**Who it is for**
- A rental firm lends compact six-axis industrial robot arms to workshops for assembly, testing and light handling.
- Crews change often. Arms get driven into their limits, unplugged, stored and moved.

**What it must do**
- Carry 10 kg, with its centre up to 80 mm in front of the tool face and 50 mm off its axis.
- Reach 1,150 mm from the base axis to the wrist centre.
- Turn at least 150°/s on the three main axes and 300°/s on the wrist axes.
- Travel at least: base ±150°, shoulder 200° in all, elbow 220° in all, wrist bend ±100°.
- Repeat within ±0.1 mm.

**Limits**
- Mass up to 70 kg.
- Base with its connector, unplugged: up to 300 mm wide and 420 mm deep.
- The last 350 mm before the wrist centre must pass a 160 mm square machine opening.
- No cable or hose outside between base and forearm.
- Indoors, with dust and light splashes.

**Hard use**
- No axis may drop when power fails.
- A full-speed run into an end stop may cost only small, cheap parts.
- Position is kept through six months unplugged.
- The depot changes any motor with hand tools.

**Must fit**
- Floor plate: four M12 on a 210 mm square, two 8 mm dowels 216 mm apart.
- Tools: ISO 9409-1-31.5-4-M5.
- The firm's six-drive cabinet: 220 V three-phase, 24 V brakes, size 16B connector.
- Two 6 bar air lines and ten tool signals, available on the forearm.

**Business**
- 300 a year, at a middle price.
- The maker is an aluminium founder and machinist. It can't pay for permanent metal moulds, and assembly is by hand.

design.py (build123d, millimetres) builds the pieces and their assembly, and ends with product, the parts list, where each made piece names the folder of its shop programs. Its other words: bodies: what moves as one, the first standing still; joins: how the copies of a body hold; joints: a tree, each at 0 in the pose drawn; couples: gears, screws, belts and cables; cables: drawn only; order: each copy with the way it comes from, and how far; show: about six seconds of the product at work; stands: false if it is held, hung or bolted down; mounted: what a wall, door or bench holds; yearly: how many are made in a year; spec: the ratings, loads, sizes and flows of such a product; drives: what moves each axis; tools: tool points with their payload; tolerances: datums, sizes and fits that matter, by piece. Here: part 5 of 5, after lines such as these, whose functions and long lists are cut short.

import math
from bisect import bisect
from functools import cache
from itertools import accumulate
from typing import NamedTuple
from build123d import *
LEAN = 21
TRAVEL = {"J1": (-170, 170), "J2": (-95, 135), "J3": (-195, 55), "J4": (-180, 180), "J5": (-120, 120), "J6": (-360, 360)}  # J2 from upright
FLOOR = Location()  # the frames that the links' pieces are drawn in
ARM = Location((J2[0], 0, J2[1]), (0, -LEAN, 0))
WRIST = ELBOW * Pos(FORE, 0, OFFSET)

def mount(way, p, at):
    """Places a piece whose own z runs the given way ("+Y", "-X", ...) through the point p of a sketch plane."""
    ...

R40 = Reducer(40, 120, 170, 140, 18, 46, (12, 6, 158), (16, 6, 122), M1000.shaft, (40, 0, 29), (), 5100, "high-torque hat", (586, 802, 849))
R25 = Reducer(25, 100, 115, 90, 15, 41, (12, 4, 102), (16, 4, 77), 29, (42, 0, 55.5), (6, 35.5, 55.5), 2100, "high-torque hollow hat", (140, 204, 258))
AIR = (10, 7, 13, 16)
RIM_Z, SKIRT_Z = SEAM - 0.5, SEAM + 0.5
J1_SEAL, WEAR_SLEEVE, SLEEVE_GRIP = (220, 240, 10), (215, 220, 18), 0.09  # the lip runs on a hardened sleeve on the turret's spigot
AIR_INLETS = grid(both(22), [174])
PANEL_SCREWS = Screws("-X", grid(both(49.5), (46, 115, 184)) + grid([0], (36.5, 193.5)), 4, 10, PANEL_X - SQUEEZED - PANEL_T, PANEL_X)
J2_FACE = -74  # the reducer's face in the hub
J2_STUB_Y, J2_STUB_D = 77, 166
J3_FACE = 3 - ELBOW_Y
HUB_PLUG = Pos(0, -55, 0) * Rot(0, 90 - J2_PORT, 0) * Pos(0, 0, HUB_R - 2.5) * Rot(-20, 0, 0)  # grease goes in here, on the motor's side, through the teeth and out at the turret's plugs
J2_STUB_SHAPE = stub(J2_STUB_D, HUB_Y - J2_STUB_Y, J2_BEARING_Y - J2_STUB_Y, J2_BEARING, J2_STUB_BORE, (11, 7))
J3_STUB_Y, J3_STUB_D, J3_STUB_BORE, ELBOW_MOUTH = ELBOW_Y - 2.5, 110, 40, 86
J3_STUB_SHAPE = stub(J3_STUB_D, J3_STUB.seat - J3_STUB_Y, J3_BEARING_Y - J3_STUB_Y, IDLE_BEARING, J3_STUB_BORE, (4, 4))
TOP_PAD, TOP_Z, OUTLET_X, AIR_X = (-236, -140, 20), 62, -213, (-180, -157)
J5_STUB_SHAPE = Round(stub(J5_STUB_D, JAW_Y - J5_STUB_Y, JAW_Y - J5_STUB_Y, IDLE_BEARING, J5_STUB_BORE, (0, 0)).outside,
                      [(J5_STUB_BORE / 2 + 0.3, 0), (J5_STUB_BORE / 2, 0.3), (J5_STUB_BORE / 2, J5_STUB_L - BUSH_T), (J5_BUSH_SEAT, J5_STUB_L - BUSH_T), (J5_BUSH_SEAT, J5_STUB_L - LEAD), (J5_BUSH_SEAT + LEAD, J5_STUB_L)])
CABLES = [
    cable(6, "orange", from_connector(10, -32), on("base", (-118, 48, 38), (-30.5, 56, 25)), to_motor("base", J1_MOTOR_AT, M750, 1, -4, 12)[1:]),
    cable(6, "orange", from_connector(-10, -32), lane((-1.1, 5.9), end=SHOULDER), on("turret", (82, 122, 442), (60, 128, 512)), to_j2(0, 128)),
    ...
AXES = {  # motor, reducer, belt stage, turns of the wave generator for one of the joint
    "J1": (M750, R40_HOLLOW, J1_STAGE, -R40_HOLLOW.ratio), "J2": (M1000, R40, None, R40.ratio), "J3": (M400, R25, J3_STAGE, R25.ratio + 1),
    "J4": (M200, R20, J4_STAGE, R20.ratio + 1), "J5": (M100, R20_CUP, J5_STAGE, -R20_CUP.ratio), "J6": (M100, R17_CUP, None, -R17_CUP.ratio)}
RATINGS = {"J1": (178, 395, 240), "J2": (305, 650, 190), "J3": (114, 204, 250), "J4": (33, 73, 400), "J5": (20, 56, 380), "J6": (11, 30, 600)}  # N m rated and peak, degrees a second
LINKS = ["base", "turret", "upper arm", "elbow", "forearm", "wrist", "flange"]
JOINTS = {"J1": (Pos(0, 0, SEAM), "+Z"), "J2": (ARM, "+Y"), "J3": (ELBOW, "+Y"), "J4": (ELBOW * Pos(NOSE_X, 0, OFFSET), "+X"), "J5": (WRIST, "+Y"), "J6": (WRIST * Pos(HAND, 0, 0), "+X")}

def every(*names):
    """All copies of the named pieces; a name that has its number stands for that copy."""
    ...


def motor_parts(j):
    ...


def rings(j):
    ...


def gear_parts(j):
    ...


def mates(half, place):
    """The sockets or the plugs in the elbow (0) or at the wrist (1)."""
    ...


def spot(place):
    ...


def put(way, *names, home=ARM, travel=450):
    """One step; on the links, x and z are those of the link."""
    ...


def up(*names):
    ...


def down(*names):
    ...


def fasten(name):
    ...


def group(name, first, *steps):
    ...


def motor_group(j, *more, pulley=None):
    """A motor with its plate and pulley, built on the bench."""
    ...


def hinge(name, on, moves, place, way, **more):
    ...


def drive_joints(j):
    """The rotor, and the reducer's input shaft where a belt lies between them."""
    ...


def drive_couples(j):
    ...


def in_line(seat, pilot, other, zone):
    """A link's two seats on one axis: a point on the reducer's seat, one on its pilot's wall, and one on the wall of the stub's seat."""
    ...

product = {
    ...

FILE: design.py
    "joins": [
        *([f"{piece}-1", f"{seat}-1", "press"] for piece, seat in (("J1 seal", "Base"), ("J3 seal", "Upper arm"), ("J4 seal", "Elbow housing"), ("J3 stop pin", "Elbow housing"), ("J1 wear sleeve", "Turret"), ("Neck dowel", "Forearm"),
                                                                     ("Harness bush", "Forearm"))),
        *([f"{j} {piece}-1", f"{j} stub-1", "press"] for j in ("J2", "J3", "J5") for piece in ("bearing inner ring", "bush")),
        *([copy, seat, "press"] for name, seat in (("Turret dowel", "Turret-1"), ("Arm dowel", "Upper arm-1")) for copy in every(name)),
        *([copy, "J1 stop-1", "glue"] for copy in every("J1 buffer")),
        *([copy, stop, "glue"] for copy, stop in zip(every("J2 buffer"), every("Shoulder stop"))),
        *([copy, "Upper arm-1", "glue"] for copy in every("J3 buffer")),
        *([socket, other, "snap"] for place, bracket in enumerate(("Elbow plug bracket-1", "Wrist plug bracket-1")) for socket, plug in zip(mates("socket", place), mates("plug", place)) for other in (bracket, plug)),
        *([copy, "Forearm-1", "snap"] for copy in every("Blanking plug")),
        ["Back-up cell-1", "Cell holder-1", "snap"],
    ],
    "joints": [
        *(hinge(j, on, moves, *JOINTS[j], range=[limit + LEAN * (j == "J2") for limit in TRAVEL[j]]) for j, on, moves in zip(AXES, LINKS, LINKS[1:])),
        *(joint for j in AXES for joint in drive_joints(j)),
    ],
    "couples": [couple for j in AXES for couple in drive_couples(j)],
    "drives": [{"joint": j, "by": every(*motor_parts(j)[:2]), "rated": rated, "peak": peak, "speed": speed, "brake": True} for j, (rated, peak, speed) in RATINGS.items()],
    "tools": [{"on": "Tool flange-1", "at": spot(JOINTS["J6"][0]), "payload_kg": 10}],
    # Supply, all from the cabinet through the base connector:
    #   220 V three-phase, one servo drive for each motor: J1 4.8 A (14 peak), J2 6 A (18), J3 2.8 A (8.5) on 6 mm cables, J4 1.6 A (5), J5 and J6 1.1 A (3.3) on 4.5 mm cables (orange, in the order J1 to J6).
    #   Each drive has its fuse and its current limit in the cabinet. The phases of J1 and J2 take two of the connector's contacts each.
    #   24 V, 2.2 A: one brake output of each drive, on a pair in that motor's cable. The two-channel stop circuit cuts the drives' torque and this rail, and the springs apply the brakes.
    #   5 V, 0.9 A, and six RS-485 pairs: from the cabinet's fused 5 V supply and the drives' encoder inputs by the 6 mm black cable to the encoder board, and from it on 3.5 mm black cables to the encoders J1 to J6, which also report the winding temperature.
    #   Screens: each encoder cable and the 6 mm black cable has a braid, which runs on a pin of its own through every plug. They meet on the board's outer ring, which its four brass standoffs
    #   and the hatch's screws, all on masked seats, bond to the base; the black cable's braid goes on through the connector's housing to the drives.
    #   3.6 V, 0.2 mA: the back-up cell, by the red lead and the board's diode, keeps the encoders' turn counts; the board's capacitor holds them for 15 minutes while the cell is changed.
    #   24 V, 1.5 A and ten signal wires: the cabinet's tool outputs, by the grey cable to the tool socket. Air, 6 bar: two blue tubes from the inlets to the outlets.
    #   Earth: a green wire from the connector to the base's earth screw and one to the turret's; a core in each motor's cable earths the link that carries the motor.
    #   Breaks: the leads of J5, J6 and the tool and both air tubes part under the elbow cover, and those of J6 again under the left forearm cover. The J4 belt slips over the forearm's unplugged
    #   harness, and the J1 belt over the trunk's end, once the connector's insert and the encoder plugs are off.
    "cables": CABLES,
    # The harness is drawn through each joint as that is built, before its sleeves and saddles close on it; it has no step of its own
    "order": [
        {"put": ["Base-1"]}, down("J1 seal"),
        group("turret", ["Turret"], up("J1 wear sleeve"), up("J1 cable tube"), fasten("J1 tube screw"), up(*gear_parts("J1")), fasten("J1 ring screw"),
              put("+Y", "Shoulder stop"), fasten("Shoulder stop screw"), put("+Y", "J2 buffer"), put("-Y", "Side grease plug"), put("+X", "Front grease plug", home=FLOOR)),
        # The base is turned over in its fixture until its bottom is closed; in service the J1 plate's screws are reached through the connector's opening
        down("@turret"), fasten("J1 spline screw"), up("J1 input pulley"), fasten("J1 pulley screw"), up("J1 belt"),
        motor_group("J1", put("+X", "Harness bracket", home=FLOOR), fasten("Bracket screw with thread lock"), put("+X", "Trunk sleeve-1", home=FLOOR), put("+X", "Harness saddle-1", home=FLOOR), fasten("Base saddle screw")),
        {"put": ["@J1 motor"], "path": [[0, 0, -20], [12, 0, 0], [0, 0, -250]]}, fasten("J1 plate screw"),
        up("Earth lug-1"), up("Earth washer-1"), fasten("Earth screw"), up("Bottom gasket"), up("Bottom plate"), fasten("Bottom plate screw"),
        down("J1 stop"), fasten("J1 stop screw"), put("-Y", "J1 buffer-1"), put("+Y", "J1 buffer-2"),

        put("+Y", "J2 flexspline", "J2 circular spline"), fasten("J2 ring screw"),
        group("upper arm", ["Upper arm"], put("-Y", "Arm stop"), fasten("Arm stop screw"), put("+Z", "Hub plug", home=ARM * HUB_PLUG), put("+Y", "Gauge bar"), fasten("Gauge bar screw"),
              put("+Y", *gear_parts("J3")), fasten("J3 ring screw"), put("+Y", "J3 seal"), put("+Y", "J3 buffer")),
        put("+Y", "@upper arm"), fasten("J2 spline screw"),
        group("J2 adapter", ["J2 motor adapter"], put("-Y", "J2 adapter O-ring"), put("+Y", "J2 motor O-ring")),
        group("J2 motor", motor_parts("J2"), put("-Y", "@J2 adapter"), fasten("J2 motor screw"), put("-Y", "J2 wave generator"), fasten("J2 shaft screw")),
        put("+Y", "@J2 motor"), fasten("J2 adapter screw"), put("+Y", "J2 stub"), fasten("J2 stub screw"), put("+Y", *rings("J2")), put("+Y", "J2 bush"),
        put("+Y", "Earth lug-2"), put("+Y", "Earth washer-2"), fasten("Turret earth screw"), put("+Y", "Turret dowel"),
        group("turret cheek", ["Turret cheek"], put("-Y", "J2 wave washer")), put("+Y", "@turret cheek"), fasten("Turret cheek screw"),

        group("elbow", ["Elbow housing"], put("-Y", "J3 stop pin"), put("+X", *gear_parts("J4")), fasten("J4 ring screw"), put("+X", "J4 seal")),
        put("+Y", "@elbow"), fasten("J3 spline screw"),
        group("J4 pulley", ["J4 motor pulley"], put("-X", "J4 belt")), motor_group("J4", pulley="@J4 pulley"), put("-X", "@J4 motor"), put("-X", "J4 input pulley"), fasten("J4 pulley screw"), fasten("J4 plate screw"),
        put("+Y", "J3 stub"), fasten("J3 stub screw"), put("+Y", *rings("J3")), put("+Y", "J3 bush"), put("+Y", "Arm dowel"),
        group("arm cheek", ["Upper arm cheek"], put("-Y", "J3 wave washer")), put("+Y", "@arm cheek"), fasten("Arm cheek screw"),
        motor_group("J3"), put("-Y", "@J3 motor"), fasten("J3 plate screw"), put("-Y", "J3 belt"), put("-Y", "J3 input pulley"), fasten("J3 pulley screw"),

        put("+X", "Forearm neck"), fasten("J4 spline screw"), put("+X", "J4 cable tube"), fasten("J4 tube screw"),
        group("forearm", ["Forearm"], put("-X", "Neck dowel"), put("-X", "Harness bush"), put("+Z", "Tool socket", "Air outlet")), put("+X", "@forearm"), fasten("Neck screw"), put("+X", "Blanking plug"),
        put("+X", "Wrist body"), put("-Y", *gear_parts("J5")), fasten("J5 ring screw"), fasten("J5 output screw"),
        group("J5 stub", ["J5 stub"], put("+Y", *rings("J5"))), put("+Y", "@J5 stub"), put("+Y", "Bearing retainer"), fasten("J5 stub screw"),
        motor_group("J5"), put("-Y", "@J5 motor"), fasten("J5 plate screw"), put("-Y", "J5 belt"), put("-Y", "J5 input pulley"), fasten("J5 pulley screw"),
        group("J6 drive", gear_parts("J6"), put("-X", "J6 motor adapter"), fasten("J6 adapter screw"), put("-X", "J6 motor O-ring"), put("-X", *motor_parts("J6")), fasten("J6 motor screw"), fasten("J6 shaft screw")),
        put("+X", "@J6 drive"), fasten("J6 ring screw"), put("+Y", "J5 bush"), put("+X", "Tool flange"), fasten("Tool flange screw"),

        group("elbow bracket", ["Elbow plug bracket"], put("-Z", "Elbow sleeve"), put("-Z", "Harness saddle-4"), fasten("Elbow saddle screw"), put("+Z", "Elbow saddle nut"),
              put("-X", "Air union"), put("+X", "Air union nut"), put("+X", *mates("socket", 0))),
        put("-X", "@elbow bracket"), fasten("Elbow bracket screw"), put("-X", *mates("plug", 0)),
        group("wrist bracket", ["Wrist plug bracket"], put("+X", *mates("socket", 1)), put("-X", *mates("plug", 1))), put("+Y", "@wrist bracket"),
        put("+Y", "Trunk sleeve-2", "Arm sleeve", "Wrist sleeve"), put("+Y", "Harness saddle-2", "Harness saddle-3", "Wrist saddle"), fasten("Turret saddle screw"), fasten("Arm saddle screw"), fasten("Wrist saddle screw"),
        put("-Y", "Oval gasket-1", "Forearm gasket-1"), put("-Y", "Oval cover-1", "Forearm cover-1"), fasten("Right oval cover screw"), fasten("Right forearm cover screw"), put("-Y", "Cover plug-1", "Cover plug-2"),
        put("+Y", "Turret gasket", "Oval gasket-2", "Forearm gasket-2"), put("+Y", "Turret cover", "Oval cover-2", "Forearm cover-2"),
        fasten("Turret cover screw"), fasten("Left oval cover screw"), fasten("Left forearm cover screw"), put("+Y", "Cover plug-3", "Cover plug-4"),
        put("-X", "Elbow gasket"), put("-X", "Elbow cover"), fasten("Elbow cover screw"),
        group("connector", ["Connector plate"], put("-X", "Connector housing", "Connector insert", home=FLOOR), fasten("Connector screw"),
              put("-X", "Connector lever", "Connector lever grip", home=FLOOR), put("-X", "Air inlet", home=FLOOR)),
        put("-X", "Connector gasket", home=FLOOR), put("-X", "@connector", home=FLOOR), fasten("Connector plate screw"),
        group("hatch", ["Battery hatch"], put("-Y", "Cell holder"), fasten("Cell holder screw"), put("-Y", "Back-up cell"), put("-Y", "Standoff"), put("-Y", "Encoder board"), fasten("Board screw")),
        put("+Y", "Hatch gasket"), put("+Y", "@hatch"), fasten("Hatch screw"), put("+Y", "Vent"),
    ],
    "show": [
        {"move": {"J1": -60, "J2": 55, "J3": 10, "J5": 40}, "seconds": 1.3},
        {"move": {"J2": 75, "J3": 5, "J5": 31, "J6": 90}, "seconds": 0.7},
        {"move": {"J1": 20, "J2": 25, "J3": -10, "J4": 90, "J5": 60, "J6": -90}, "seconds": 1.3},
        {"move": {"J1": 115, "J2": 70, "J3": 15, "J4": 0, "J5": 26, "J6": -180}, "seconds": 1.3},
        {"move": dict.fromkeys(AXES, 0), "seconds": 1.4},
    ],
    "tolerances": {
        **{f"{j} stub": {"features": [{"at": [shape.outside[-2][0], 0, shape.outside[-2][1] - 2], "size": "js6", "ra": 0.8}, {"at": [shape.outside[1][0], 0, 1.5], "size": "js7"}]}  # bearing seat and pilot
           for j, shape in (("J2", J2_STUB_SHAPE), ("J3", J3_STUB_SHAPE), ("J5", J5_STUB_SHAPE))},
        "Turret": {"features": [{"at": [(WEAR_SLEEVE[0] + SLEEVE_GRIP) / 2, 0, SKIRT_Z - 8], "size": [0, 0.05]}]},  # the wear sleeve's seat
        "Upper arm": in_line([R40.inner / 2 - 3, J2_FACE, 0], [R40.inner / 2, J2_FACE - 5, 0], [J2_STUB_D / 2, J2_STUB_Y + 4, 0], 0.04),
        "Elbow housing": in_line([R25.inner / 2 - 2, J3_FACE, 0], [R25.inner / 2, J3_FACE - 1, 0], [J3_STUB_D / 2, J3_STUB_Y + 1, 0], 0.03),
        "together": [["Turret", "Turret cheek"], ["Upper arm", "Upper arm cheek"]],
    },
    "stands": False,
    "mounted": ["Base-1"],
    "spec": {
        "grams": 63000,
        "volts": 220,
        # The air runs in the two blue tubes, which are drawn among the cables
        "flows": [{"of": "air", "bar": 6, "in": spot(mount("-X", inlet, PANEL_SCREWS.seat - AIR[3] + 2)), "out": spot(WRIST * Pos(x, 0, TOP_Z + AIR[3] - 2)), "bore": 2.5} for inlet, x in zip(AIR_INLETS, AIR_X)],
    },
}
